Bomb-disposal teams need to look at, lift and carry away suspect objects without sending a person to them. They need a remote-controlled tracked robot with an arm. It must drive to the scene at walking pace, pass through house doors, turn on a landing and climb stairs. The operator must see the work both from above and from close by.

The robot works outdoors in rain and mud, and indoors on finished floors. An emergency stop on the robot must end all motion, and the arm must neither fall nor drop its load when power goes.

It runs on the teams' own lithium-ion packs: 25.2 V, 10 Ah, 127 × 62 × 112 mm high, 1.24 kg. Their lamps and tools clamp on a MIL-STD-1913 rail, which must point where the gripper points.

The maker is a small robot firm that assembles and tests in house. It buys from the usual trade suppliers: foundries, moulders, forges, sheet-metal and machine shops, gear cutters, extruders, printing bureaus and board assemblers.

| Target or limit | Value |
|---|---|
| Yearly volume | 40 |
| Payload at full reach | 5 kg |
| Reach from the arm's lifting joint at its root | at least 1.25 m |
| Width of object gripped | up to 130 mm |
| Speed on the flat | at least 5 km/h |
| Stairs | 35°, rises up to 180 mm |
| Overall width | at most 750 mm |
| Turning on the spot, arm folded | within a 1.2 m circle |
| Mass, ready to drive | at most 60 kg |
| Mixed work on one charge | 2 h |
| Parts and assembly | at most €45,000 each |
| Dedicated tooling, in total | at most €15,000 |

The designer's answer:

**Stairs against landings**

Stairs set the running gear. At 35° with 180 mm rises, the step edges lie 180 / sin 35° = 314 mm apart. A plain pair of tracks that always covers three edges needs 942 mm of flat run. With end wheels of 100 mm radius it is about 1,140 long, and at 500 wide its diagonal is 1,245 mm. That fails the 1.2 m circle. So I put a short track on each of four swinging flippers. Spread out, the end idlers stand 476 + 2 × 548 = 1,572 mm apart, five step pitches. Upright, they leave only the wheelbase on the floor.

The tracks must keep walking pace too. At 100 rpm their 117 mm pitch radius would give only 4.4 km/h, so the axles turn at 116 rpm, for 5.1. But the cleats would mark floors. Four 320 mm tyres on the same axles give 7.0 km/h and hold the tracks about 30 mm off the ground. For stairs each wheel comes off by one clevis pin. At 57 N m peak that 8 mm pin carries 2.85 kN at each side of the axle, or 57 MPa.

I size the drive for 70 kg, since first mass sums tend to grow. The 35° slope asks for 687 × sin 35° = 394 N. Each side has 28.4 N m at its axles, so the tracks pull 2 × 28.4 / 0.117 = 485 N.

A motor at every axle would mean four drives. One 400 W gearmotor a side costs less: it turns one axle through 19 and 49 teeth, since 17 and 51 would give the slower 100 rpm, and a 06B chain takes the other. At peak the chain pulls 57 / 0.0244 = 2.3 kN, against 8.9 kN breaking load.

Held up by the tips of level flippers, each pair carries 343 N at 0.548 m, or 188 N m. A 45 N m gearmotor through 12 and 60 teeth gives 220. Its pinion sees about 5.0 kN at peak, too much for an overhung shaft, so it runs between two needle bearings and the motor passes only torque. A cross shaft turns the opposite flipper. If that one takes the whole 270 N m peak, the shaft's 12 mm waist carries 76 N m, or 225 MPa, which tempered 42CrMo4 bears, yielding near 430 in shear.

**A hull that is also a gearbox**

The walls hold the gear centres. A welded box would have to be bored after welding, with its gears fitted from inside. I bolt and dowel four milled 6061 walls instead, 15 mm at the sides and 12 at the ends. Each wall is filled on the bench. Every end carries one traction and one flipper motor, placed crosswise, so both end walls are the same piece, and so are both side walls. Floor and deck are laser-cut plate, the deck with milled pockets.

Each flipper has two 3 mm laser-cut plates, 16 mm apart, with the sprocket between them. The track is rubber pressed round two endless aramid bands, because neither belt nor cleats can be cut from stock. Its mould is the one large tool I allow myself. Acetal rollers and rails carry the lower and upper runs.

**An arm whose own weight is half its load**

The links are 454, 532 and 430 mm, 1,416 in all. Five kilograms there load the shoulder with 69 N m; the arm itself adds about 72, an estimate from its parts. The elbow sees about 47 + 32 = 79 N m and the wrist 21 + 6 = 27. On a 35° side slope the turret must hold 141 × sin 35° = 81.

An ordinary gearmotor loses here. The flippers' unit is 135 mm long, weighs 1.6 kg and gives 45 N m, so the shoulder would need a further gear stage with play, and there is no bore for cables. A size 25 strain wave set weighs 420 g and is hollow. At 160 to 1 it gives 140 N m at the shoulder with a 30 mm motor stack, and 87 at turret and elbow with 16 mm. The three joints share most of their pieces, which serves the cost limit. The wrist has a size 17 set and gives 30 N m. Crossed roller bearings take the tilting loads.

The two arm tubes lie 86 mm apart sideways, so they fold past each other. They are drawn 6061, 50 × 2.5. At the shoulder's 140 N m a bored end sees about 36 MPa, and about three times that at the edges of its screw holes, against 240 at yield. Housings are machined from solid: at 40 a year, casting patterns would eat the tooling money and the seats would still need machining.

The gripper's screw runs through the hollow roll spindle, so no wire crosses the endless roll axis. An M10 × 1.5 thread has a lead angle of 3° and locks itself. Cranks of 72 mm with parallel links open the padded fingers to about 154 mm.

**Covers, wires and the stop**

The covers over pedestal, console, wrist and camera have facets, bosses and pockets. Ten injection moulds would break the tooling limit, so they are printed in PA12. I buy motors, reducers, bearings, seals, wheels, cameras, radio and computer.

One bus runs from board to board through the hollow joints, as loose fine wires that bear the twist. Only the mast and wrist-camera leads run outside, through glands. Each pole of the stop button opens one of two switches in series in the motor supply. The first also cuts the brake supply, and the spring brakes close on wheels, flippers and arm.

**Putting it together**

Floor fittings come first, then the end walls with motors, the side walls with hubs, the chains and cable shelves. The deck is wired on the bench with turret and computer, and closed down on its gasket. The arm is built from the shoulder outward, then come flippers, tracks, wheels and packs. Each arm tube is glued at its root and only screwed at its far end, so a joint comes off with its board. The computer has its own lid.

**Check against the brief**

- Payload: not shown. With 5 kg at full reach the shoulder needs about 141 N m of its rated 140, and turret and elbow about 80 of 87, on estimated weights: the arm must get lighter or its drives stronger. Tipping is a limit too. With the front flippers up, the controller stops the load 1.0 m from the turret. For more it first lowers them, and their tips hold the robot about 0.78 m ahead of its middle. The turret stands at 0.21; arm and load bring the centre of gravity at most 141 / (63 × 9.81) = 0.23 further, to 0.44. Without wheels the controller also keeps the arm straight ahead. To the side, arm and load would then tip the robot over its tracks: 141 N m against 63 × 9.81 × 0.211 = 130. There, and where the flippers find no room, the load stays within 1.0 m and the target is missed. Either the stance must grow in width and length, or the buyer must say whether full reach straight ahead, with room for the flippers, is enough.
- Reach: met, 1,416 mm against 1,250.
- Grip width: met, about 154 mm against 130.
- Speed: met at rated motor speed, with 7.0 km/h on wheels and 4.4 × 3 × 19 / 49 = 5.1 on the bare tracks for stairs, to be timed. The wheels stay, to spare floors.
- Stairs: pull suffices; grip and balance are to be tested. They are climbed on bare cleats, which mark finished floors: the track needs a non-marking rubber, still to be chosen.
- Width: met, about 675 mm against 750.
- Turning: met, about 1,025 mm against 1,200, with flippers upright and arm folded.
- Mass: missed. The parts sum to about 69 kg, to be weighed. Lifting off the wheels takes away about 11 kg for carrying. I see no cheap way to save 9 kg; will the buyer take 58 without wheels, plus what clutches, a taller mast and any stronger drives add?
- Running time: two packs hold 504 Wh, or 252 W for 2 h; to be tested.
- Packs and accessory rail: met; the bay takes 127 × 62 × 112 mm, and the rail is on the wrist's side, parallel to the roll axis.
- Sight of the work: met near the floor, with one camera 660 mm up on the mast and one on the wrist. Work held higher than the mast is not seen from above. That needs a taller mast, still to be worked out with the arm's swing.
- Rain and mud: seals and gaskets at hull, joints and covers; to be tested. The gripper's screw still needs a seal where it leaves the roll spindle.
- Stop and power loss: missed for the camera head, which keeps its supply after a stop and can still pan and tilt. The stop must cut that supply too, though the mast's picture goes with it; the switch for it on the shoulder's board is still to be worked out. The shoulder's brake holds 1.5 × 160 = 240 N m against 141, the wrist's 0.5 × 120 = 60 against 27, and the self-locking screw holds the gripper. Brake torques for wheels, flippers and wrist roll must still be specified; all to be tested.
- Cost and tooling: not costed; quotes for parts, assembly and the track's mould must come before release. One traction motor a side, shared joints, like walls and printed covers serve them.

Some weak spots remain. A flipper is longer than the wheelbase, so it cannot swing past the other axle. No clutch protects the flipper gears; the drive board limits only the motor's torque, not a blow's. Each idler hangs on one M12 rod. If one flipper takes the pair's peak, 493 N at 86 mm bends it to about 455 MPa, against 1,080 at yield; an M10 rod would reach about 800. Gears or a rod breaking under a blow on stairs could still drop the robot on someone: it needs slipping clutches, yet to be sized and fitted in, with each flipper's angle read beyond its clutch. Only about 7 mm separates tyre and track, where mud can pack; the wheels must move outward, for which the width limit leaves 37 mm a side. Changing packs means undoing eight hatch screws, so they are normally charged in place. Loads much above 5 kg must hang below the wrist.

The camera head's switch, the clutches, the taller mast, the lighter arm or stronger drives, the gripper screw's seal, the non-marking tracks and the wheels' move outward aren't in the model that follows yet, and I won't release it before they are done, the controller's limits on reach are tested and the buyer has answered on mass and reach.

design.py (build123d, millimetres) builds the pieces and their assembly, and ends with product, the parts list, where each made piece names the folder of its shop programs. Its other words: bodies: what moves as one, the first standing still; joins: how the copies of a body hold; joints: a tree, each at 0 in the pose drawn; loops: pins that close a linkage; couples: gears, screws, belts and cables; rolls: how it runs on the floor; order: each copy with the way it comes from, and how far; show: about six seconds of the product at work; along: threaded on before the wire is fixed; yearly: how many are made in a year; spec: the ratings, loads, sizes and flows of such a product; drives: what moves each axis; tools: tool points with their payload; harnesses: wires and cables with their ends, holds and runs, cut to length; tolerances: datums, sizes and fits that matter, by piece. Part 1 of 7:

FILE: design.py
"""Tracked bomb-disposal robot: four wheels, four flippers, a five-axis arm with gripper, and a camera mast."""
import math
from collections import defaultdict
from types import SimpleNamespace

from build123d import *


def polar(radius, angle):
    return radius * math.cos(math.radians(angle)), radius * math.sin(math.radians(angle))


FLIPPER_LIFT = 17
UPPER_ARM_LIFT = 14
FOREARM_LIFT = 64
WRIST_LIFT = 28
CRANK_ANGLE = -12

# ---------------------------------------------------------------- hull
AXLE_X, AXLE_Z = 238, 160
HULL_X, HULL_Y = 350, 135  # half length, half width
HULL_BOTTOM, HULL_TOP = 92, 223
WALL_T, END_T, FLOOR_T, DECK_T, HATCH_T = 15, 12, 2.5, 5, 8
GASKET_SHEET, GASKET_T = 1.2, 1  # as cut, and as squeezed
HATCH_FOAM, HATCH_SEAL = 3, 2  # the hatch's gasket of closed-cell foam, likewise
BAY_X, BAY_Y = HULL_X - END_T, HULL_Y - WALL_T
DECK_Z = HULL_TOP + GASKET_T + DECK_T
WALL_LOW, WALL_HIGH = HULL_BOTTOM - AXLE_Z, HULL_TOP - AXLE_Z
RIB_COUNT, RIB_PITCH, RIB_GROOVE, RIB_DEPTH, RIB_LENGTH = 13, 9, 5, 3, 300
WALL_POCKET, CORNER_POCKET, DECK_POCKET, END_POCKET = 10, 12, 3, 9  # depths of the lightening pockets
END_SCREW_Z, END_DOWEL_Z = (-45, 0, 45), (-22.5, 22.5)  # the dowels set the gears' centres and take their force
SIDE_SCREW_X = (-310, -190, -65, 65, 190, 310)
END_SCREW_Y = (-60, 60)
RIM_SCREWS = [(x, s * (HULL_Y - WALL_T / 2)) for x in SIDE_SCREW_X for s in (-1, 1)] + [(s * (HULL_X - END_T / 2), y) for y in END_SCREW_Y for s in (-1, 1)]
DRIVE_CAMERA = (50, 34, 24)
DRIVE_CAMERA_SCREWS = [(-17, 0), (17, 0)]
HATCH_X, HATCH_OPENING, HATCH_LAP = -78, (156, 136), 12  # with room to pull the packs' plugs
HATCH_SKIN, HATCH_RIM, HATCH_SINK = 2, 2.5, 4.2  # it is hollow below
HATCH_WING = (-225, -77, 8)  # it reaches the deck's right edge: from, to, and where its rear edge turns
HATCH_GRIP, HATCH_GRIP_AT = (12, 18, 8), (-204, -40)
HATCH_SCREWS = [(HATCH_X + a * 60, b * (HATCH_OPENING[1] + HATCH_LAP) / 2) for a in (-1, 0, 1) for b in (-1, 1)] + [(HATCH_X + a * (HATCH_OPENING[0] + HATCH_LAP) / 2, 0) for a in (-1, 1)]
BATTERY, BATTERY_X, FOAM_T, FOAM_PAD = (127, 62, 112), -86, 22, (30, 110)
FOAM_X = (BATTERY_X - 40, BATTERY_X + 40)
FOAM_GAP = (DECK_Z + HATCH_SEAL + HATCH_T - HATCH_SKIN - HULL_BOTTOM - BATTERY[2]) / 2
GUIDE_T, GUIDE_HEIGHT, GUIDE_FOOT, GUIDE_WING, GUIDE_PLAY = 1.5, 50, 20, 30, 0.5
GUIDE_SCREWS = [(14, -40), (14, 40)]
SHELF_X, SHELF_Y, SHELF_Z, SHELF_ARM = 160, (69, 101), 193, 14  # it keeps the cables off the chain
SHELF_SCREWS = [(s * (SHELF_X - SHELF_ARM / 2), HULL_TOP - 7) for s in (-1, 1)]
SHELF_TIES = {"traction": (-120, 77, 30), "flipper": (-150, 84, 60), "supply": (-15, 78, 90), "logic": (-36, 88, 90), "camera": (140, 80, 0)}  # with the way of the bundle
WALL_MOUNTS = (65, -65, -175)  # for the rear camera's cable
RESISTOR, RESISTOR_X, RESISTOR_SCREWS = (22, 25, 12), 212, [(-15, 0), (15, 0)]  # it burns what the motors feed back

# ---------------------------------------------------------------- gearing and corner hubs, as distances from the middle plane
MODULE, PINION_TEETH, TRACTION_TEETH, GEAR_TEETH, BACKLASH = 2, 17, 19, 49, 0.1
SLEEVE_TEETH, FLIPPER_TEETH, FLIPPER_SHIFT = 60, 12, 0.3  # 5 to 1, so that the gearmotor's 45 N m gives 220 at the flippers; the shift keeps the pinion from undercut
GEAR_CENTRES, CROSS_CENTRES = MODULE * (TRACTION_TEETH + GEAR_TEETH) / 2, MODULE * (PINION_TEETH + SLEEVE_TEETH) / 2
FLIPPER_CENTRES = MODULE * ((FLIPPER_TEETH + SLEEVE_TEETH) / 2 + FLIPPER_SHIFT)


def gearmotor_sizes(**sizes):
    """A hull motor. It lies at an angle to its axle, with its face so far from the middle plane, on a bracket's plate; the bracket's foot has its screws in two rows."""
    m = SimpleNamespace(**sizes)
    m.out, m.up = polar(m.centres, m.angle)
    m.foot = BAY_X - AXLE_X - m.out
    return m


TRACTION = gearmotor_sizes(centres=GEAR_CENTRES, teeth=(GEAR_TEETH, TRACTION_TEETH), angle=27.5, d=57, pcd=45, face=42, length=128, lead=75, output=17, shaft=34.5, plate=10, radius=31, flange=(-18, 0), rows=(5, -11), dowel=(0, -8))
FLIPPER = gearmotor_sizes(centres=FLIPPER_CENTRES, teeth=(SLEEVE_TEETH, FLIPPER_TEETH), angle=-28, d=63, pcd=48, face=82, length=135, lead=107, output=24, socket=15, plate=14, radius=32, flange=(14, 32), rows=(7, 25), dowel=(0, 22))
MOTOR_PILOT, MOTOR_PILOT_H, SHAFT_FLATS, HEXAGON_PLAY = 32, 2, 14, 0.06  # a hexagon drives every pinion
BRACKET_FOOT_T, BRACKET_SCREW_Y = 9, (-22, 22)
PINION_FACE, PINION_LENGTH, PINION_HUB, PINION_Y, PINION_SCREW = 16, 23.5, 25, 96, 19.5
JOURNAL, NEEDLE_BEARING, JOURNAL_PLAY = 20, (26, 12), 0.5  # the flipper motor's pinion runs between two bearings HK 2012
JOURNAL_ENDS = (-NEEDLE_BEARING[1], BAY_Y + NEEDLE_BEARING[1] - FLIPPER.face - FLIPPER.plate - 2 * JOURNAL_PLAY)
SHANK_END = -FLIPPER.plate - JOURNAL_PLAY - FLIPPER.socket
CROSS_WAIST = (8, 84)  # between its middle and each pinion, the cross shaft is turned down to its journals' size
CROSS_BEARING = (12, 22, 10, 7)  # spherical plain bearing GE 12: bore, outside, and the widths of its rings
SLEEVE_D, SLEEVE_FLANGE, ROOT_FLANGE_D, ROOT_PCD = 50, 158, 80, 66
SLEEVE_GEAR_Y, SLEEVE_GEAR_FACE, SLEEVE_FLATS, SLEEVE_NOSE = 97, 15, 36, 34
SLEEVE_NEEDLE, SLEEVE_RACE = (45, 52, 12), (40, 45, 16.5)
THRUST_T, END_PLAY, SLEEVE_WASHER, AXLE_WASHER, COLLAR_T = 1.5, 0.1, 62, 36, 3
HOUSING_END = SLEEVE_GEAR_Y + SLEEVE_GEAR_FACE + END_PLAY + THRUST_T
HOUSING_BOSS, HOUSING_NOSE, HOUSING_FLANGE, HOUSING_PILOT, HOUSING_PCD, SLEEVE_BEARING_Y = 63, 157, 7, 72, 85, 141
MAGNET_RING, READER, READER_SCREWS, READER_ANGLE = (76, 90, 1.5), (16, 14, 6), [(4, -10.5), (4, 10.5)], 215  # the flippers' absolute encoder
AXLE_D, AXLE_START, AXLE_END, AXLE_GEAR_Y, AXLE_GEAR_FACE, AXLE_GEAR_HUB = 20, 50, 315, 54, 8, 12
AXLE_SPACER, PIN_Y, WHEEL_PIN_HOLE = 6, 300, 33.5
AXLE_BORE, AXLE_END_BORE, AXLE_STEP, AXLE_PLUG = 10, 14, 215, 8  # a steel tube, drilled wider under the wheel and plugged there
AXLE_NEEDLE, AXLE_SEAL = (AXLE_D, 26, 16), (AXLE_D, 30, 5)  # HK 2016: two in the sleeve, a sealed one in the carrier
SLEEVE_FACE, CARRIER_FACE = 163.5, 184  # the sprocket's hub runs between them, on thrust washers
SPROCKET_FLATS, SPROCKET_KEY, SPROCKET_KEY_Y = 32, 16, 166
CHAIN_PITCH, CHAIN_TEETH, CHAIN_ROLLER, CHAIN_SPROCKET_Y, CHAIN_SPROCKET_L, CHAIN_TOOTH = 9.525, 16, 6.35, 66, 20, 5.3  # ISO 606 06B-1
CHAIN_R = CHAIN_PITCH / 2 / math.sin(math.pi / CHAIN_TEETH)
CHAIN_Y = CHAIN_SPROCKET_Y + CHAIN_SPROCKET_L - CHAIN_TOOTH / 2
CHAIN_PLATE = 8.2
COLLAR_Y = CHAIN_SPROCKET_Y + CHAIN_SPROCKET_L
SLEEVE_END = COLLAR_Y + COLLAR_T + THRUST_T + END_PLAY
SEAL_Y = SLEEVE_FACE - 0.5 - AXLE_SEAL[2]
NEEDLE_Y = (SLEEVE_END + 0.5, SEAL_Y - 0.5 - AXLE_NEEDLE[2])
CARRIER_END = CARRIER_FACE + AXLE_NEEDLE[2] + 1.5
AXLE_RING_Y = CARRIER_END + END_PLAY + THRUST_T + COLLAR_T
SHOE, SHOE_RUNNER, SHOE_STUDS = (30, 34, 8), 4, [(0, -11.5), (0, 11.5)]
SHOES = [(x, side * CHAIN_Y) for side in (-1, 1) for x in (-122, 122)]  # let down by 30, a chain's two shoes take up 8 of its length

# ---------------------------------------------------------------- wheel
WHEEL_Y, TYRE_R, TYRE_W, CARCASS_R, LUG_COUNT = 278, 160, 122, 147, 13
BEAD_D, RIM_D, RIM_W, RIM_T, DISC_Y = 152, 174, 96, 1.5, 286  # 6 inch rim
BEAD_GRIP = 1.6  # how far the bead is stretched onto its seat
WHEEL_PCD, WHEEL_PILOT, WHEEL_FLANGE, HUB_START, HUB_END = 90, 44, 8, 261, 320
HUB_SCREW_PCD, HUB_SHOULDER = 38, DISC_Y + 5

# ---------------------------------------------------------------- flipper: x from its pivot to the idler, y up, z across
TRACK_Y, TRACK_W, BELT_T, CLEAT_H, TRACK_PITCHES = 175, 72, 3, 10, 57
CORD_T, CORD_START = 0.8, 6.5  # a band of cords lies at each side of the slots
CORD_LIFT = (BELT_T - CORD_T) / 2  # the cords lie in the belt's middle, on the pitch line of slots and cleats
TRACK_SLOT = (13, 10)
SPROCKET_R, SPROCKET_T, SPROCKET_TEETH = 115.6, 8, 26  # at the cords, its teeth have the track's pitch
IDLER_X, IDLER_R, IDLER_W = 548, 41, 21
PLATE_T, PLATE_GAP = 3, 16
PLATE_FACE = PLATE_GAP / 2 + PLATE_T
ROLLER_R, ROLLER_INNER, ROLLER_OUTER, ROLLER_RING, ROLLER_DISH = 24, 17.5, 33, 0.8, 5
ROLLERS = [(122, -93), (240, -90), (363, -73), (486, -46)]
GUIDE_LUG_Z, GUIDE_LUG_W, GUIDE_LUG_H = 12, 4, 6
RAIL_SLOPE, RAIL_START, RAIL_PITCH, RAIL_LENGTH, RAIL_H, RAIL_T, RAIL_DROP, RAIL_NOSE = 7, 168, 49.5, 290, 24, 20, 17, 8
RAIL_WEB = 10  # under its screws
SPACERS = [(138, 62), (138, 8), (138, -45), (183, 7), (227, 48), (227, 6), (227, -37), (271, 6), (315, 38), (315, 5), (315, -28), (360, 4), (162, -69), (290, -57), (404, -33)]
WINDOWS = [(56, 124, 14, 52, 74), (56, 124, -3, -52, -72), (152, 214, 15, 63, 55), (238, 303, 15, 52, 44), (327, 392, 14, 41, 33), (152, 214, -3, -56, -47), (238, 303, -4, -45, -37), (327, 392, -5, -35, -28)]  # from, to, at the middle rib, at the far edge
PLATE_OUTLINE = [(0, -46), (88, -92, 10), (110, -106, 10), (134, -106, 10), (158, -82, 15), (205, -78, 15), (229, -103, 10), (252, -102, 10), (276, -70, 15), (325, -64, 15), (352, -86, 10), (375, -85, 10),
                 (398, -50, 15), (440, -42, 15), (478, -61, 10), (500, -57, 10), (498, -35, 8), (461, -24, 6), (461, 24, 4), (436, 30, 10), (420, 46, 6), (433, 58, 2), (110, 98, 20), (0, 46)]
BLOCK_X, BLOCK_L, BLOCK_H, BLOCK_SCREW, SPANNER_W = 445, 34, 42, (8, 13), 44
FORK_L, FORK_BRIDGE, FORK_H, FORK_GAP, FORK_W = 60, 17, 22, 23, 32
ROD_D, ROD_L, ROD_NUT = 12, 90, 6  # the tension rod alone carries the idler; it is of class 12.9, and yields at 1080 MPa

# ---------------------------------------------------------------- arm
TURRET_X, TURRET_Z, SHOULDER_Z = 212, 324, 397
TURRET_PILOT, TURRET_PCD, TURRET_FLANGE = 90, 120, 7
CAN_WAIST = (84, 68, 84)  # diameter, from, to
NECK_D, NECK_BORE, NECK_SKIRT, NECK_FOOT, NECK_TOP, NECK_SCREW, NECK_SINK = 84, 66, 321, 326, 348, 335, 0.5
NECK_COLLAR = 76  # the flange's shoulder, under the neck's skirt
NECK_RISE, NECK_RISE_END = 15, 93  # in front, the neck runs so far up into the housing, as far as this place along the joint
SHOULDER_TOP, SHOULDER_BEVEL = 51, 29  # the housing's flat top above the axis
UPPER_ARM, FOREARM, TUBE_OFFSET = 454, 532, 28
SHOULDER_Y, ELBOW_Y, WRIST_Y = -83, 13, -46  # the joints' output faces
TUBE_D, TUBE_WALL, TUBE_SEAT, SPIGOT_L, SPIGOT_BORE, SPIGOT_SCREW, SLED_PCD = 50, 2.5, 45.5, 25, 32, 12, 38.4
SPIGOT_D = TUBE_SEAT - 0.05
TUBE_SEAM = 33
ROOT_NECK, ROOT_TUBE, ROOT_BACK, ROOT_WEB, ROOT_SKIRT, COVER_T, SHOULDER_COVER_T = 62, 5, -21, -6, 34, 3, 5
HEAD_BLOCK, HEAD_LOBE = (42, 79), (50, 22)
FRONT_CAP, FRONT_CAP_AT = (46, 44, 9), (-25, 119)
FRONT_BLANKS, BEVEL_BLANKS = [(4, 64), (4, 88), (4, 112), (15, 64)], (64, 132)  # screws that blank the shoulder's holes for accessories: height and place
POD_L, POD_W, POD_H, POD_Z, POD_T = 72, 86, 45, 101, 3
POD_FLANGE, POD_BEND = 66, 2 * POD_T + 2
POD_SCREWS = [(62, -16), (62, 16), (12, -37.5), (12, 37.5)]
TRAY_SCREWS = [(12, -26), (12, -8)]  # height and place on the tray's flange
BEARINGS = {"6701": (12, 18, 4), "6800": (10, 19, 5), "6802": (15, 24, 5), "6804": (20, 32, 7), "6805": (25, 37, 7), "6810": (50, 65, 7), "MR128": (8, 12, 3.5)}
GREASE_WALL = 1.5  # between reducer and motor
CAP_FOAM, CAP_SEAL = 1, 0.7  # the gasket of closed-cell foam between cap and ring, as cut and as squeezed
CLAMP_GAP, CAP_LAND = 0.2, 1.5  # the screws clamp the bearing, and then draw a large cap over this gap onto a land round the gasket


def joint_sizes(**sizes):
    """The sizes of one strain wave joint. Its z runs from the hub's face to the rear."""
    j = SimpleNamespace(**sizes)
    j.pilot, j.rear = BEARINGS[j.pilot_name], BEARINGS[j.rear_name]
    j.bearing_end = j.hub_t + j.bearing[2]
    j.cap_end = j.hub_t + 2
    j.land = round(j.bearing[0] + 0.32 * (j.bearing[1] - j.bearing[0]))
    j.thread, j.nut_end = j.bearing[0] - 1, j.flex_z - 0.3
    j.spline_end = j.spline_z + j.spline_t
    j.face, j.wall_end = j.spline_end - 2, j.spline_end + GREASE_WALL
    j.wave_hub, j.wall_seal_z = j.wall_seal[0], j.spline_end + 0.5
    j.through_spline = j.bolt_pcd == j.spline_pcd  # else the circular spline has screws of its own
    j.gasket_room = j.nose - 2 * CAP_LAND * j.through_spline
    j.brake_pilot = j.rear[1] + 4
    j.washer_end = j.flex_z + 2 * j.flex_t
    j.pilot_z = j.washer_end + j.boss_screw[0] + 1
    j.stack_z = j.spline_z + j.wave_t + 2
    j.stack_end = j.stack_z + j.stack
    j.plate_z = j.stack_end + 6
    j.brake_z = j.plate_z + 4.5
    j.encoder_z = j.brake_z + j.brake_t
    j.end = j.encoder_z + 7
    j.lead_r = j.brake_d / 2 + 4
    j.brake_socket, j.encoder_socket = ((plug, (*polar(j.brake_d / 2, j.lead_angle), z), (*polar(1, j.lead_angle), 0), (*polar(1, j.lead_angle + 90), 0)) for plug, z in (("JST GH 2", j.brake_z + 7.5), ("JST GH 4", j.encoder_z + 3.3)))
    return j


LARGE = dict(drum=96, nose=86, step=35, hub_d=50, hub_t=12, link_pcd=38, link_screw=5, dowel=(5, 12), bearing=(40, 65, 10), seal=(50, 60, 5), cap_z=4, screw=4, boss_screw=(6, 20), screws=8,
             flex_z=26, flex_t=4.5, cup=63.5, boss=40, boss_bore=20, boss_pcd=30, spline=85, spline_pcd=75, bolt_pcd=75, bolts=12, spline_z=48, spline_t=10, wave_t=15, wave_bore=22,
             tube=12, tube_bore=9, pilot_name="6701", rear_name="6804", stator=60, gap=43, rotor_bore=33, room=80, plate_pcd=74, brake_d=56, brake_t=13, brake_pcd=48, brake_bore=18, lead_angle=-35,
             wall_seal=(30, 37, 4))
SHOULDER = joint_sizes(**LARGE, stack=30, back=150, ratio=160)
ELBOW = joint_sizes(**LARGE, stack=16, back=123, ratio=160)  # the turret has it too
WRIST = joint_sizes(drum=72, nose=72, hub_d=36, hub_t=10, link_pcd=27, link_screw=4, dowel=(3, 10), bearing=(30, 55, 10), seal=(36, 44, 4), cap_z=4, screw=3, boss_screw=(5, 16), screws=6,
                    flex_z=23.5, flex_t=3.5, cup=43, boss=27, boss_bore=11, boss_pcd=19, spline=60, spline_pcd=54, bolt_pcd=66, bolts=8, spline_z=41, spline_t=6.5, wave_t=11, wave_bore=15,
                    tube=8, tube_bore=6.5, pilot_name="MR128", rear_name="6802", stator=46, gap=31, rotor_bore=22, room=61, plate_pcd=55, brake_d=42, brake_t=12, brake_pcd=35, brake_bore=13,
                    lead_angle=22, wall_seal=(22, 28, 4), stack=16, back=110, ratio=120)
RECESS = 3  # how far a hub enters its link
SPLINE_SCREWS, SHIM_T, NUT_PITCH = 12, 0.2, 0.75
ROTOR_SHIM, ROTOR_PLAY = 1.5, 0.1  # the shim is chosen at assembly to leave this end play
ELBOW_CHIN, ELBOW_TUBE = 57, ELBOW_Y - SHOULDER_Y - ROOT_TUBE
WRIST_TUBE = ELBOW_Y - ROOT_TUBE - WRIST_Y
SHOULDER_CHIN = SHOULDER_Z - NECK_TOP

# ---------------------------------------------------------------- wrist and gripper, as distances from the pitch axis
WRIST_H, WRIST_REAR, WRIST_FRONT, BEAM_TOP, BEAM_FLOOR, BEAM_COVER, BEAM_END = 66, -27, 203, -30, -5, 9, 12
BEAM_SCREWS = [(x, y) for x in (-23, 197) for y in (-16, 16)]
BEAM_BOARDS, BEAM_PLATE = (64, 140), 2
SIDE_RAIL_X, SIDE_RAIL_L, SIDE_RAIL_H, SIDE_RAIL_PAD, SIDE_RAIL_SCREWS = 79, 108, 7, 3.5, [(-47, 0), (47, 0)]  # the accessory rail, on a pad of the beam's cover
SIDE_RAIL_W, SIDE_RAIL_NECK, SIDE_RAIL_SLOT, SIDE_RAIL_PITCH = 21.2, 15.6, (5.23, 3), 10.01  # MIL-STD-1913
BLOCK_SCREWS, BLOCK_LONG_SCREWS = [(186, -9), (186, 9)], [(197, -26), (197, 26)]
SHROUD_SCREWS = [(x, y) for x in (56, 130) for y in (-25, 25)]
ROLL_Y, ROLL_FAR, SHROUD_START, ROLL_BLOCK_START = -14, 55, 50, 176
ROLL_NEAR = WRIST_Y + RECESS - ROLL_Y
ROLL_MODULE, ROLL_TEETH, ROLL_PINION_TEETH, ROLL_GEAR_Z, ROLL_GEAR_FACE = 1, 48, 20, 164, 8
ROLL_CENTRES = ROLL_MODULE * (ROLL_TEETH + ROLL_PINION_TEETH) / 2
ROLL_PINION_Z, ROLL_PINION_BEARING = 163, "6701"  # the bearing carries the pinion's far end in the roll block
ROLL_MOTOR_Z, GRIP_MOTOR_Z, SMALL_MOTOR_D, SMALL_MOTOR_PCD, CASE_WEB = 156, 139, 28, 22, 5
ROLL_MOTOR_L, GRIP_MOTOR_L = 96, 80
CASE_SCREWS, CASE_DOWELS = [(20, -24), (20, 24), (-21, -21.5), (-21, 21.5)], [(29, -22.5), (29, 22.5)]
ROLL_BEARING_Z, SPINDLE_START, SPINDLE_END, SPINDLE_NOSE, PALM_D, PALM_SCREW = (176, 190), 161, 226, 32, 46, 216
PALM_GROOVES, PALM_GROOVE = (222, 227, 232), 2.5
TONGUE, LINK_T, LINK_PLAY, CHEEK_T = (240, 270), 16, 0.2, 6
GRIPPER_H, CHEEK_WALL, EAR_R, CHEEK_SINK = 36, 3, 7.5, 3.4  # the body's height; the links are flush with it
LINK_GAP, LINK_BACK, LINK_WEB, LINK_REACH, LINK_WINDOW = LINK_T + LINK_PLAY + 2 * CHEEK_T + 0.4, (9, 12), (10, 64), 16, (15, 23)  # a channel: its inside, its back's faces and ends, how far its flanges cover the crank
CHEEK_SCREWS = [(255, -13), (255, 13)]
CRANK_PIVOT, LINK_OFFSET, LINK_L, LINK_W, CRANK_ARM, CRANK_BEND = (296, 28), (-8, 15), 72, 12, 16, -114
FINGER_L, FINGER_T, FINGER_TIP, FINGER_FACE, PAD_T, TAPER_START, GRIP_POINT = 80, 28, 12, -8, 3, 22, 430
HEEL_START, VEE_START, VEE_END, VEE_DEPTH = 12, 24, 46, 4  # a pipe seats in the vee between the two pads
FINGER_OUTLINE = [(-8, FINGER_FACE, 3), (VEE_START, FINGER_FACE), ((VEE_START + VEE_END) / 2, FINGER_FACE + VEE_DEPTH, 8), (VEE_END, FINGER_FACE), (FINGER_L, FINGER_FACE), (FINGER_L, -1, 3), (30, 9, 30), (-3, 23, 6), (-16, 22, 6), (-16, 10, 4)]
CRANK_BALL, CRANK_TAPER = 10, 15  # the short arm widens by this angle a side, from its ball to the hub
LEAD_SCREW, LEAD, LEAD_SCREW_END, NUT_L, NUT_W = 10, 1.5, 312, 24, 33
WRIST_CAMERA, WRIST_CAMERA_AT = (76, 36, 54), (174, -17)
CAMERA_HEAD, CAMERA_BEZEL, CAMERA_STEP, CAMERA_TAIL, CAMERA_FINS = 20, 3, 4, 16, 4  # the lengths of head, bezel and tail, and the step between them and the body
WRIST_CAMERA_SCREWS = [(141, -8), (169, -20)]
WRIST_CAMERA_HOLES = [(0, y - WRIST_CAMERA_AT[1], z - WRIST_CAMERA_AT[0]) for z, y in WRIST_CAMERA_SCREWS]

# ---------------------------------------------------------------- mast and deck fittings
MAST_X, MAST_Y, MAST_FOOT_Z, MAST_FOOT_H, POST_D, POST_WALL, POST_START, POST_END = 172, 90, 385, 36, 16, 3, 391, 520
MAST_FOOT_SCREWS = [(x, z) for x in (10, 26) for z in (7, 27)]
PAN_D, PAN_NECK, PAN_SLEEVE, PAN_CONE, PAN_BASE, PAN_Z, PAN_FLANGE, PAN_PCD, PAN_SCREWS = 78, 22, 488, 507, 527, 570, 556, 60, (493, 502)
YOKE_L, YOKE_W, YOKE_TOP, CHEEK_W, MAST_TOP, TILT_Z, CAMERA_D = 43, 62, 614, 9, 700, 663, 54
YOKE_SCREWS = [(x, z) for x in (-15, 15) for z in (581, 608)]
HOOD_SCREWS = [(-15, 686), (15, 686)]
PAN_SEAL, WINDOW, GROMMET = (62, 72, 5), (20, 1.5), (10.1, 8, 6)  # they keep the rain out of the head
PEDESTAL_BASE, PEDESTAL_TOP, PEDESTAL_Z = (14, 332, 116, 66), (26, 268, 100, 48), 319  # from, to, half width, corner
PEDESTAL_SCREWS = [(x, y) for x in (115, 250) for y in (-122, 122)]
RADIO_X, RADIO_BOX, RADIO_WALL, AERIAL_Y, AERIAL_L = -348, (52, 250, 47), 3, 110, 214
RADIO_BOX_SCREWS = [(-19, y) for y in (-85, -30, 30, 85)]
RADIO, RADIO_SCREWS = (20, 130, 34), [(y, z) for y in (-56, 56) for z in (14, 34)]
RADIO_HOLE = (-330, 92)
RADIO_BOX_BLANKS = [(y, z) for y in (-108, 108) for z in (14, 34)]
CONSOLE_X, CONSOLE_Y, CONSOLE_BASE, CONSOLE_H, MAIN_SWITCH_X, MAIN_SWITCH_H = -26, -101, (68, 40, 38), 100, 62, 90
CONSOLE_FACET = (-19, 0, 9)  # the slanted face on the base: where it begins below and above, and its depth at the rear
GUARD_LEG, GUARD_ROOF, GUARD_CAP = 10, (-27, 82, 88), (-24, 22, 90)  # the roof's rear end, underside and top; the cap's ends and underside
GUARD_BAR, GUARD_BAR_AT, GUARD_POST = (8, 50), (-14, 52), (-22, 12, 63)  # the bar keeps branches off the stop button; its post: place, diameter, height
KNOB_D, KNOB_H, KNOB_NECK, KNOB_FLUTES = 35, 11, (22, 15), 6
CONSOLE_SCREWS = [(-40, 0), (41, -11), (41, 11)]
COMPUTER, COMPUTER_AT, COMPUTER_HOLE = (80, 90, 30), (98, -15), (98, 62, 76, 26)
LID_OPENING, LID_CORNER, LID_LAP, LID_T = (84, 144), 22, 9, 2  # over the computer
LID_SCREWS = [(COMPUTER_AT[0] + a * (LID_OPENING[0] + LID_LAP) / 2, b * 40) for a in (-1, 1) for b in (-1, 1)] + [(COMPUTER_AT[0], b * (LID_OPENING[1] + LID_LAP) / 2) for b in (-1, 1)]
CHARGE_SOCKET_AT = (100, 55)  # on the pedestal's left flank: x, and height above the deck
O_RING, O_RING_Z = (85, 3), 315  # between the pedestal and the middle of the turret's cap
DECK_MOUNTS = {"turret bus": (146, 8, 0), "turret joint": (146, -14, 0), "console": (18, -62, 0), "radio 1": (-12, 99, 0), "radio 2": (-125, 95, 0), "radio 3": (-240, 82, 0)}
COMPUTER_SCREWS = [(x, y) for x in (-22, 22) for y in (-51, 51)]

# ---------------------------------------------------------------- boards: length, width, and where their holes lie
BOARD_T, BOARD_SPACER = 1.6, 5
AXIS_BOARD, AXIS_HOLES = (72, 38), [(x, y) for x in (-32, 32) for y in (-15, 15)]
HULL_BOARD, HULL_HOLES = (150, 70), [(x, y) for x in (-71, 71) for y in (-31, 10)]
POWER_BOARD, POWER_HOLES = (150, 110), [(x, y) for x in (-70, 70) for y in (-50, 50)] + [(30, -34), (30, 34)]
HULL_BOARD_AT, POWER_BOARD_X, TURRET_BOARD_AT, POD_BOARD_X, SLED_BOARD = (66, -18), 101, (92, -22), 35, (50, -7)
POD_PAD, POD_PAD_AT = 30, (2, 0)  # it cools the shoulder's bridge on the pod's tray: its side, and its place under the board
AXIS_PLUGS = {"J1": (29.5, 0), "J2": (-27.5, 0), "J3": (-17, 0), "J4": (19, -12)}  # bus, bus, joint, camera
HULL_PLUGS = {"J1": 50, "J2": 30, "J3": 10, "J4": -9, "J5": -31, "J6": -50}  # along the top edge: supply, logic, then phases and signals of each motor
POWER_FUSES = [(-57.5, -22), (2, -25.5), (-57.5, 22), (2, 25.5)]
POWER_PLUGS = {"J1": (-67, -36), "J2": (-67, 36), "J3": (-1, -47), "J4": (-1, 47), "J5": (19, -47), "J6": (19, 47), "J7": (41, -20), "J8": (41, 22), "J9": (41, 1), "J10": (70, -30), "J11": (-70.5, 0)}

# The sockets of bought units: plug, middle of the mouth, way out, way along the pins
PLUG_SIZES = {"JST GH 2": (3.7, 4.2, 3), "JST GH 4": (6.2, 4.2, 3), "JST GH 6": (8.7, 4.2, 3), "Nano-Fit 2x4": (11, 6.5, 6), "XT60": (15.5, 8.2, 8), "SMA": (8, 8, 4), "Micro-Fit 2x1": (4, 7, 7)}
COMPUTER_SOCKETS = [("Nano-Fit 2x4" if x == 14 else "JST GH 4", (x, COMPUTER[1] / 2, 18), (0, 1, 0), (1, 0, 0)) for x in (14, 29, -8, -26)]
RADIO_SOCKETS = [("JST GH 4", (-5, RADIO[1] / 2, 33), (0, 1, 0), (0, 0, 1)), *[("SMA", (-14, s * RADIO[1] / 2, 13), (0, s, 0), (1, 0, 0)) for s in (-1, 1)]]
BATTERY_SOCKET = ("XT60", (BATTERY[0] / 2, 0, 85), (1, 0, 0), (0, 1, 0))
CHARGE_PLUG = ("Micro-Fit 2x1", (0, 0, -12), (0, 0, -1), (1, 0, 0))
DRIVE_CAMERA_SOCKET = ("JST GH 4", (0, 0, 0), (0, 0, -1), (1, 0, 0))
PAN_SOCKET = ("JST GH 6", (0, 0, PAN_FLANGE - 16), (0, 0, -1), (1, 0, 0))
PAN_OUTPUT_SOCKET = ("JST GH 6", (0, 0, PAN_Z + 2), (0, 0, 1), (1, 0, 0))
TILT_SOCKET = ("JST GH 4", (-9, 0, 12), (0, 0, -1), (0, 1, 0))
ZOOM_SOCKET = ("JST GH 4", (9, 0, 0), (0, 0, 1), (0, 1, 0))
MOUNT_H, GLAND_CABLE = 3.5, 3.2

PITCH = {2.5: 0.45, 3: 0.5, 4: 0.7, 5: 0.8, 6: 1, 8: 1.25, 10: 1.5}
CLEAR = {2.5: 2.9, 3: 3.4, 4: 4.5, 5: 5.5, 6: 6.6, 8: 9}
PILOT_HOLE = 2.3  # for the 2.9 screws in plastics
CX, CY, CZ = Vector(1, 0, 0), Vector(0, 1, 0), Vector(0, 0, 1)
LOW, HIGH = (Align.CENTER, Align.CENTER, Align.MIN), (Align.CENTER, Align.CENTER, Align.MAX)


# ================================================================ features
def ring_of(pcd, count, start=0):
    return [polar(pcd / 2, start + 360 * k / count) for k in range(count)]


def level(points, z, at=(0, 0)):
    return [(at[0] + x, at[1] + y, z) for x, y in points]


def section(*corners):
    """The half section of a turned piece, from corners (diameter, z) or (diameter, z, chamfer)."""
    spots, points = [Vector(c[0] / 2, 0, c[1]) for c in corners], []
    for k, (corner, p) in enumerate(zip(corners, spots)):
        neighbours = spots[k - 1], spots[(k + 1) % len(spots)]
        points += [p + (q - p).normalized() * corner[2] for q in neighbours] if len(corner) > 2 else [p]
    return Face(Wire.make_polygon(points))


def turn(*corners, mode=Mode.ADD):
    revolve(section(*corners), Axis.Z, mode=mode)


def outline(corners):
    """A flat shape from corners (x, y) or (x, y, radius)."""
    spots, legs = [Vector(*c[:2]) for c in corners], []
    for k, (corner, p) in enumerate(zip(corners, spots)):
        back, on = (spots[k - 1] - p).normalized(), (spots[(k + 1) % len(spots)] - p).normalized()
        radius, half = corner[2] if len(corner) > 2 else 0, math.acos(back.dot(on)) / 2
        legs.append([p + back * radius / math.tan(half), p + (back + on).normalized() * radius * (1 / math.sin(half) - 1), p + on * radius / math.tan(half)] if radius else [p])
    edges = []
    for leg, following in zip(legs, legs[1:] + legs[:1]):
        edges += [Edge.make_three_point_arc(*leg)] if len(leg) > 1 else []
        edges += [Edge.make_line(leg[-1], following[0])] if (leg[-1] - following[0]).length > 1e-6 else []
    face = Face(Wire(edges))
    return face if face.normal_at().Z > 0 else -face


def oblong(x0, x1, y0, y1, radius=0):
    return outline([(x0, y0, radius), (x1, y0, radius), (x1, y1, radius), (x0, y1, radius)])


def contacts(wheels):
    """For a band round wheels (x, y, radius), anticlockwise: the angles at which it meets and leaves each."""
    leave = [math.degrees(math.atan2(b[1] - a[1], b[0] - a[0]) - math.acos((a[2] - b[2]) / math.dist(a[:2], b[:2]))) for a, b in zip(wheels, wheels[1:] + wheels[:1])]
    return [(meet, meet + (off - meet) % 360) for meet, off in zip(leave[-1:] + leave, leave)]


def band(wheels, grow=0):
    """What a band round the wheels encloses."""
    arcs = [[Vector(x, y) + polar(r + grow, a) for a in (meet, (meet + off) / 2, off)] for (x, y, r), (meet, off) in zip(wheels, contacts(wheels))]
    bends = [Edge.make_three_point_arc(*arc) for arc in arcs if arc[0] != arc[2]]
    return Face(Wire.combine(bends + [Edge.make_line(arc[2], following[0]) for arc, following in zip(arcs, arcs[1:] + arcs[:1])])[0])


def stations(wheels, grow, count, first):
    """Even steps along that band, from the angle first on the first wheel; y points outward at each."""
    stretches = []
    for k, ((x, y, r), (meet, off)) in enumerate(zip(wheels, contacts(wheels))):
        x2, y2, r2 = wheels[(k + 1) % len(wheels)]
        stretches.append((Vector(x, y), r + grow, meet, math.radians(off - meet) * (r + grow), math.sqrt((x2 - x) ** 2 + (y2 - y) ** 2 - (r2 - r) ** 2)))
    length, places = sum(s[3] + s[4] for s in stretches), []
    for k in range(count):
        s = (math.radians((first - stretches[0][2]) % 360) * stretches[0][1] + k * length / count) % length
        for centre, r, meet, arc, run in stretches:
            if s < arc + run:
                angle = meet + math.degrees(min(s, arc) / r)
                places.append(Location(centre + polar(r, angle) + polar(max(s - arc, 0), angle + 90), angle - 90))
                break
            s -= arc + run
    return places


def hexagon(flats):
    """A corner lies on +x."""
    return outline(ring_of(flats / math.cos(math.pi / 6), 6))


def disc_of(diameter):
    return Face(Wire.make_circle(diameter / 2))


def arch(radius, chin, corner):
    """Round above, square below."""
    return outline([(-radius, -chin, corner), (radius, -chin, corner), (radius, radius, radius), (-radius, radius, radius)])


def raise_up(shape, z0, z1, mode=Mode.ADD, plane=Plane.XY):
    extrude(plane.offset(z0) * shape, z1 - z0, dir=plane.z_dir, mode=mode)


def pocket(shape, z0, z1, plane=Plane.XY):
    raise_up(shape, z0, z1, Mode.SUBTRACT, plane)


def mouths(points, into):
    return [Location(Plane(p, z_dir=-into)) for p in points]


def boss(points, into, diameter, height):
    with Locations(*mouths(points, into)):
        Cylinder(diameter / 2, height, align=HIGH)


def drill(points, into, diameter, depth):
    with Locations(*mouths(points, into)):
        Cylinder(diameter / 2, depth, align=HIGH, mode=Mode.SUBTRACT)


def tap(points, into, size, depth, lead=0.5):
    """Blind tapped holes: the tap's lead goes on, and the drill three pitches or more."""
    drill(points, into, size, depth + lead)
    drill(points, into, size - PITCH[size], depth + max(3 * PITCH[size], lead + 1.6 * PITCH[size]))


def ream(points, into, diameter, depth):
    """Blind reamed holes: the drill goes on 1.5, and ends in its point."""
    pilot = round(diameter - 0.15, 1)
    drill(points, into, diameter, depth)
    drill(points, into, pilot, depth + 1.5)
    with Locations(*mouths([Vector(p) + into * (depth + 1.5) for p in points], into)):
        Cone(0, pilot / 2, 0.3 * pilot, align=HIGH, mode=Mode.SUBTRACT)


def countersink(points, into, size, depth, sink=0):
    with Locations(*mouths(points, into)):
        CounterSinkHole(CLEAR[size] / 2, 1.12 * size + sink, depth, 90)


def seat(point, into, diameter, depth, lead_in=0.5):
    """A fitting bore with its lead-in."""
    with Locations(*mouths([point], into)):
        Cylinder(diameter / 2, depth, align=HIGH, mode=Mode.SUBTRACT)
        Cone(diameter / 2, diameter / 2 + lead_in, lead_in, align=HIGH, mode=Mode.SUBTRACT)


def sockets(*listed):
    for plug, mouth, out, row in listed:
        length, width, depth = PLUG_SIZES[plug]
        with Locations(Plane(mouth, x_dir=row, z_dir=out)):
            Box(length + 0.4, width + 0.4, depth + 0.2, align=HIGH, mode=Mode.SUBTRACT)
            if width >= 8:
                with GridLocations(7.2, 0, round(length / width), 1):
                    Cylinder(1.7, depth + 1, align=HIGH)


def spokes(frame, diameter, z, count=6):
    """Mouth and direction of radial holes about a frame's z."""
    return [((frame * Pos(x, y, z)).position, (frame * Pos(-x, -y)).position.sub(frame.position).normalized()) for x, y in ring_of(diameter, count)]


def shaft_keyway(diameter, width, depth, z0, z1):
    """DIN 6885 keyway on +x for a square-ended key from z0 to z1."""
    with BuildSketch(Plane.YZ.offset(diameter / 2 - depth)) as slot:
        with Locations((0, (z0 + z1) / 2)):
            SlotCenterToCenter(z1 - z0, width, rotation=90)
    extrude(slot.sketch, diameter, mode=Mode.SUBTRACT)


def hub_keyway(width, to, z0, z1):
    pocket(oblong(0, to, -width / 2, width / 2), z0, z1)


def gear_outline(module, teeth, shift=0):
    """Involute teeth of 20 degrees, the first on +x."""
    pitch = module * teeth / 2
    base, tip, root = pitch * math.cos(math.radians(20)), pitch + (1 + shift) * module, pitch - (1.25 - shift) * module

    def half(r):
        involute = lambda a: math.tan(a) - a
        return math.degrees(((math.pi / 2 + 2 * shift * math.tan(math.radians(20))) * module - BACKLASH) / (2 * pitch) + involute(math.radians(20)) - involute(math.acos(min(base / r, 1))))

    start, edges = max(base, root), []
    flank = (start, (start + tip) / 2, tip)
    for middle in (360 * k / teeth for k in range(teeth)):
        for side in (-1, 1):
            edges.append(Edge.make_three_point_arc(*[polar(r, middle + side * half(r)) for r in flank]))
            edges += [Edge.make_line(polar(root, middle + side * half(start)), polar(start, middle + side * half(start)))] if start > root else []
        edges.append(Edge.make_three_point_arc(*[polar(tip, middle + a * half(tip)) for a in (-1, 0, 1)]))
        edges.append(Edge.make_three_point_arc(*[polar(root, middle + a) for a in (half(start), 180 / teeth, 360 / teeth - half(start))]))
    return Face(Wire.combine(edges)[0])


# ================================================================ standard parts
def make_screw(standard, size, length):
    head, height, key = {"ISO4762": {2.5: (4.5, 2.5, 2), 3: (5.5, 3, 2.5), 4: (7, 4, 3), 5: (8.5, 5, 4), 6: (10, 6, 5)}.get(size), "ISO7380": {2.5: (4.7, 1.4, 1.5), 3: (5.7, 1.65, 2), 4: (7.6, 2.2, 2.5), 5: (9.5, 2.75, 3), 6: (10.5, 3.3, 4)}.get(size),
                         "ISO10642": (2.24 * size, 0, 0.6 * size), "ISO4017": (13, 5.3, 0), "ISO4026": (size, 0, size / 2), "TAPPING": (5.5, 2.4, 2), "ROD": (size, 0, 0)}[standard]
    top = {"ISO4762": [(size, 0), (head, 0), (head, height, 0.1 * size)], "ISO10642": [(size, -0.62 * size), (head, 0)], "TAPPING": [(size, 0), (head, 0), (head, height, 1)],
           "ISO7380": [(size, 0), (head, 0), (head, 0.15 * height), (0.8 * head, 0.65 * height), (0.45 * head, height)]}.get(standard, [(size, 0)])
    with BuildPart() as screw:
        turn((0, -length), (size, -length, 0.12 * size), *top, (0, top[-1][1]))
        if standard == "ISO4017":
            with BuildSketch():
                RegularPolygon(head / 2, 6, major_radius=False)
            extrude(amount=height)
        if key:
            with BuildSketch(Plane.XY.offset(height)):
                RegularPolygon(key / 2, 6, major_radius=False)
            extrude(amount=-0.45 * size, mode=Mode.SUBTRACT)
    return screw.part


def make_nut(size, flats, height):
    with BuildPart() as nut:
        with BuildSketch():
            RegularPolygon(flats / 2, 6, major_radius=False)
            Circle(size / 2, mode=Mode.SUBTRACT)
        extrude(amount=height)
    return nut.part


def make_cable_bush(bore, hole, length):
    """It guards wires from a hole's edge; its flange lies under z = 0"""
    with BuildPart() as bush:
        turn((bore, -0.6, 0.2), (hole + 0.8, -0.6), (hole + 0.8, 0), (hole - 0.1, 0), (hole - 0.1, length), (bore, length, 0.2))
    return bush.part


def make_ring(bore, outside, height):
    """Spacers, retaining rings and washers."""
    with BuildPart() as ring:
        turn((bore, 0), (outside, 0), (outside, height), (bore, height))
    return ring.part


def make_o_ring():
    with BuildPart() as ring:
        Torus(sum(O_RING) / 2, O_RING[1] / 2)
    return ring.part


def make_dowel(diameter, length):
    with BuildPart() as pin:
        turn((0, 0), (diameter, 0, 0.4), (diameter, length, 0.4), (0, length))
    return pin.part


def make_key(width, height, length):
    """DIN 6885 form B, lying on x = 0 along z."""
    with BuildPart() as key:
        Box(height, width - 0.02, length, align=(Align.MIN, Align.CENTER, Align.MIN))
    return key.part


def make_inner_ring(bore, outside, width):
    land = bore + 0.32 * (outside - bore)
    with BuildPart() as ring:
        turn((bore, 0, 0.3), (land, 0), (land, width), (bore, width, 0.3))
    return ring.part


def make_outer_ring(bore, outside, width):
    """With the rolling parts and the seals, which lie below its faces."""
    gap, land = bore + 0.32 * (outside - bore) + 0.3, outside - 0.32 * (outside - bore)
    with BuildPart() as ring:
        turn((gap, 0.3), (land, 0.3), (land, 0), (outside, 0, 0.3), (outside, width, 0.3), (land, width), (land, width - 0.3), (gap, width - 0.3))
    return ring.part


def make_spherical_ring(outer):
    bore, outside, inner_width, outer_width = CROSS_BEARING
    rim = (inner_width - outer_width) / 2
    with BuildPart() as ring:
        if outer:
            turn((17.6, rim), (outside, rim, 0.3), (outside, rim + outer_width, 0.3), (17.6, rim + outer_width))
        else:
            turn((bore, 0, 0.3), (15, 0), (17.5, rim + 1), (17.5, inner_width - rim - 1), (15, inner_width), (bore, inner_width, 0.3))
    return ring.part


def make_needle_bearing(shaft, outside, width):
    """A drawn cup with its rollers; it is pressed in, 0.04 tight."""
    with BuildPart() as cup:
        turn((shaft + 0.04, 0, 0.3), (outside + 0.04, 0, 0.6), (outside + 0.04, width, 0.6), (shaft + 0.04, width, 0.3))
    return cup.part


def make_needle_race():
    """It is pressed on the sleeve, 0.02 tight."""
    bore, outside, width = SLEEVE_RACE
    with BuildPart() as ring:
        turn((bore - 0.02, 0, 0.3), (outside, 0, 0.5), (outside, width, 0.5), (bore - 0.02, width, 0.3))
    return ring.part


def make_seal(shaft, outside, width):
    """Radial lip seal, open toward z = 0."""
    with BuildPart() as seal:
        turn((outside, 0), (outside, width), (shaft + 1.5, width), (shaft, 1.2), (shaft, 0.6), (shaft + 2.5, 0.6), (shaft + 3.5, width - 1.2), (outside - 2.4, width - 1.2), (outside - 2.4, 0))
    return seal.part


def make_gland(thread_length=7):
    with BuildPart() as gland:
        turn((4.5, -thread_length), (8, -thread_length, 0.5), (8, 0), (10, 0), (10, 11), (7, 14), (GLAND_CABLE, 14), (GLAND_CABLE, 6), (4.5, 5))
        with BuildSketch():
            RegularPolygon(5.5, 6, major_radius=False)
            Circle(4, mode=Mode.SUBTRACT)
        extrude(amount=3)
    return gland.part


def make_tie_mount():
    """The bundle lies along x on its bridge."""
    with BuildPart() as mount:
        raise_up(oblong(-6, 6, -6, 6, 1), 0, 1)
        raise_up(oblong(-4.5, 4.5, -2, 2), 1, MOUNT_H)
        pocket(oblong(-1.6, 1.6, -2, 2), 1, 2.4)
    return mount.part


def make_thumb_screw():
    with BuildPart() as screw:
        turn((0, -8), (4, -8, 0.5), (4, 0), (8, 0), (8, 7), (13, 7, 0.5), (13, 16, 1.5), (0, 16))
    return screw.part


def make_vent():
    with BuildPart() as vent:
        turn((3, -5), (8, -5, 0.5), (8, 0), (12, 0), (12, 3), (9, 3), (9, 17), (16, 19), (16, 23, 1), (0, 23), (0, 16), (3, 16))
    return vent.part


# ================================================================ hull
READER_FRAME = Location((AXLE_X, 0), READER_ANGLE) * Pos(sum(MAGNET_RING[:2]) / 4 + 3.5, 0) * Rot(180, 0, 0)  # on the wall's inner face
PINION_SEAT = (-AXLE_X - FLIPPER.out, FLIPPER.up)


def rim_of_pocket(y, inward, screws):
    """The edge of a pocket along +x, with a land round each screw in the wall's edge."""
    return [(x + dx, y + inward * deep, radius) for x in screws for dx, deep, radius in ((-15, 0, 6.5), (-8, 1, 3), (8, 1, 3), (15, 0, 6.5))]

def make_side_wall():
    """x along the hull, y up from the axles, z outward. The ribs cool the drive board behind them."""
    with BuildPart() as wall:
        raise_up(oblong(-HULL_X, HULL_X, WALL_LOW, WALL_HIGH), 0, WALL_T)
        with BuildSketch(Plane.XY.offset(WALL_T)):
            with Locations((0, (WALL_LOW + WALL_HIGH) / 2)), GridLocations(0, RIB_PITCH, 1, RIB_COUNT):
                SlotOverall(RIB_LENGTH, RIB_GROOVE)
        extrude(amount=-RIB_DEPTH, mode=Mode.SUBTRACT)
        low, high, (x, y) = WALL_LOW + 12, WALL_HIGH - 14, HULL_BOARD_AT
        hub_side = [(138, high + 7, 6.5), (145, high, 3), (204, high, 6.5), (186, 17, 6.5), (145, 17, 14), (145, -17, 14), (186, -17, 6.5), (210, low, 6.5)]
        land = [(145, y + 16, 6.5), (x + 62, y + 16, 6), (x + 62, y - 8, 6.5), (x - 62, y - 8, 6.5), (x - 62, y + 16, 6), (x - 80, y + 16, 6), (x - 80, low - 6, 6.5)]  # the drive board lies on it
        sill = rim_of_pocket(low - 6, 6, SIDE_SCREW_X[2:3])[::-1] + [(-174, low - 6, 6.5), (-181, low, 3)]
        pocket(outline([(-c[0], *c[1:]) for c in reversed(hub_side)] + rim_of_pocket(high + 7, -7, SIDE_SCREW_X[2:4]) + hub_side[:4] + [(145, 17, 8)] + land + sill), 0, WALL_POCKET)
        pocket(oblong(x - 64, x + 64, low, y + 2, 6.5), 0, 0.8)  # it squeezes the thermal pad by a fifth
        pocket(outline([(156, -20, 6.5), (178, -20, 6.5), (206, low, 6.5), (156, low, 6.5)]), 0, CORNER_POCKET)
        pocket(outline([(266, high, 6.5), (335, high, 6.5), (335, low, 6.5), (260, low, 6.5), (287, -22, 30), (287, 20, 30)]), 0, CORNER_POCKET)
        pocket(outline([(-266, high, 6.5), (-335, high, 6.5), (-335, -12, 6.5), (-287, -12, 6.5), (-287, 20, 30)]), 0, CORNER_POCKET)
        seat((*PINION_SEAT, 0), CZ, *NEEDLE_BEARING)
        tap(level(HULL_HOLES, 0, HULL_BOARD_AT) + [(READER_FRAME * Pos(*p)).position for p in READER_SCREWS], CZ, 3, 7)
        tap([(x, z - AXLE_Z, 0) for x, z in SHELF_SCREWS], CZ, 4, 8)
        for end in (-1, 1):
            cross, edge = end * (AXLE_X - CROSS_CENTRES), end * (HULL_X - END_T / 2)
            seat((end * AXLE_X, 0, WALL_T), -CZ, HOUSING_PILOT, WALL_T)
            tap(level(ring_of(HOUSING_PCD, 6), WALL_T, (end * AXLE_X, 0)), -CZ, 5, 10)
            seat((cross, 0, 0), CZ, CROSS_BEARING[1], sum(CROSS_BEARING[2:]) / 2)
            drill([(cross, 0, 0)], CZ, 19, CROSS_BEARING[2] + 1)
            drill([(edge, z, 0) for z in END_SCREW_Z], CZ, CLEAR[5], WALL_T)
            drill([(edge, z, WALL_T) for z in END_SCREW_Z], -CZ, 9, 5)  # the heads lie flush, clear of the track
            drill([(edge, z, 0) for z in END_DOWEL_Z], CZ, 6.05, 9)
        tap([(x, WALL_HIGH, WALL_T / 2) for x in SIDE_SCREW_X], -CY, 5, 9)
        tap([(x, WALL_LOW, WALL_T / 2) for x in SIDE_SCREW_X], CY, 4, 8)
    return wall.part


def under_bracket(m, dowel=False):
    """Where the screws of a motor bracket's foot, or its dowel, lie on the end wall."""
    side = 1 if m is FLIPPER else -1
    return [(side * (m.face + z), m.up + y) for y, z in ([m.dowel] if dowel else [(y, z) for y in BRACKET_SCREW_Y for z in m.rows])]


def make_end_wall():
    """x across the hull, y up from the axles, z outward."""
    with BuildPart() as wall:
        raise_up(oblong(-BAY_Y, BAY_Y, WALL_LOW, WALL_HIGH), 0, END_T)
        low, high, edge = WALL_LOW + 13, WALL_HIGH - 14, BAY_Y - 16
        pocket(outline([(x, y, 8) for x, y in ((-edge, high), (-58, high), (-58, -5), (-22, -5), (-22, high), (edge, high), (edge, 3), (78, 3), (78, low), (-edge, low))]), 0, END_POCKET)
        for m in (TRACTION, FLIPPER):
            drill(level(under_bracket(m), 0), CZ, CLEAR[6], END_T)
            drill(level(under_bracket(m, dowel=True), 0), CZ, 6.05, 9)
        drill(level(DRIVE_CAMERA_SCREWS, 0), CZ, CLEAR[4], END_T)
        drill([(0, 0, 0)], CZ, 12, END_T)
        for side in (-1, 1):
            tap([(side * BAY_Y, z, END_T / 2) for z in END_SCREW_Z], -side * CX, 5, 12)
            ream([(side * BAY_Y, z, END_T / 2) for z in END_DOWEL_Z], -side * CX, 5.98, 9)
        tap([(x, WALL_HIGH, END_T / 2) for x in END_SCREW_Y], -CY, 5, 9)
        tap([(x, WALL_LOW, END_T / 2) for x in END_SCREW_Y], CY, 4, 8)
    return wall.part


GUIDE_FRAMES = [Pos(BATTERY_X, 0) * Rot(0, 0, a) * Pos(BATTERY[0] / 2 + GUIDE_PLAY, 0) for a in (0, 180)]


def make_floor():
    with BuildPart() as floor:
        raise_up(oblong(-HULL_X, HULL_X, -HULL_Y, HULL_Y, 2), 0, FLOOR_T)
        drill(level(RIM_SCREWS, 0), CZ, CLEAR[4], FLOOR_T)
        drill([(frame * Pos(*p)).position for frame in GUIDE_FRAMES for p in GUIDE_SCREWS], CZ, 3, FLOOR_T)
        drill(level(POWER_HOLES, 0, (POWER_BOARD_X, 0)) + level(RESISTOR_SCREWS, 0, (RESISTOR_X, 0)), CZ, 3, FLOOR_T)
        drill([p for at in SHOES for p in level(SHOE_STUDS, 0, at)], CZ, 5, FLOOR_T)
    return floor.part


def hatch_outline(lap):
    length, width = HATCH_OPENING[0] / 2 + lap, HATCH_OPENING[1] / 2 + lap
    return oblong(HATCH_X - length, HATCH_X + length, -width, width, 4 + lap)


DECK_EDGE = BAY_Y - 6
DECK_RECESSES = [oblong(*sides, 12) for sides in ((-318, -176, -DECK_EDGE, DECK_EDGE), (-170, 20, 84, DECK_EDGE), (-170, -76, -DECK_EDGE, -84), (28, 54, -DECK_EDGE, DECK_EDGE),
                                                  (62, 140, 84, DECK_EDGE), (62, 140, -DECK_EDGE, -78), (296, 330, -DECK_EDGE, DECK_EDGE))]
TURRET_BOARD_HOLES = [(TURRET_BOARD_AT[0] + y, TURRET_BOARD_AT[1] + x) for x, y in AXIS_HOLES]


def make_deck():
    with BuildPart() as deck:
        raise_up(oblong(RADIO_X - RADIO_BOX[0] / 2, HULL_X, -HULL_Y, HULL_Y, 4), 0, DECK_T)
        pocket(hatch_outline(0), 0, DECK_T)
        for recess in DECK_RECESSES:
            pocket(recess, 0, DECK_POCKET)
        x, y, length, width = COMPUTER_HOLE
        pocket(oblong(x - length / 2, x + length / 2, y - width / 2, y + width / 2, 8), 0, DECK_T)
        drill([(TURRET_X, 0, 0)], CZ, TURRET_PILOT + 0.4, DECK_T)
        drill([(CONSOLE_X, CONSOLE_Y, 0)], CZ, 28, DECK_T)
        drill([(*RADIO_HOLE, 0)], CZ, 12, DECK_T)
        drill(level(RIM_SCREWS, 0), CZ, CLEAR[5], DECK_T)
        drill(level(RADIO_BOX_SCREWS, 0, (RADIO_X, 0)), CZ, CLEAR[4], DECK_T)
        drill(level(ring_of(TURRET_PCD, 8, 22.5), 0, (TURRET_X, 0)), CZ, 5, DECK_T)
        drill(level(HATCH_SCREWS + PEDESTAL_SCREWS, 0) + level(COMPUTER_SCREWS, 0, COMPUTER_AT) + level(CONSOLE_SCREWS, 0, (CONSOLE_X, CONSOLE_Y)), CZ, 4, DECK_T)
        drill(level(TURRET_BOARD_HOLES, 0), CZ, 3, DECK_T)
    return deck.part
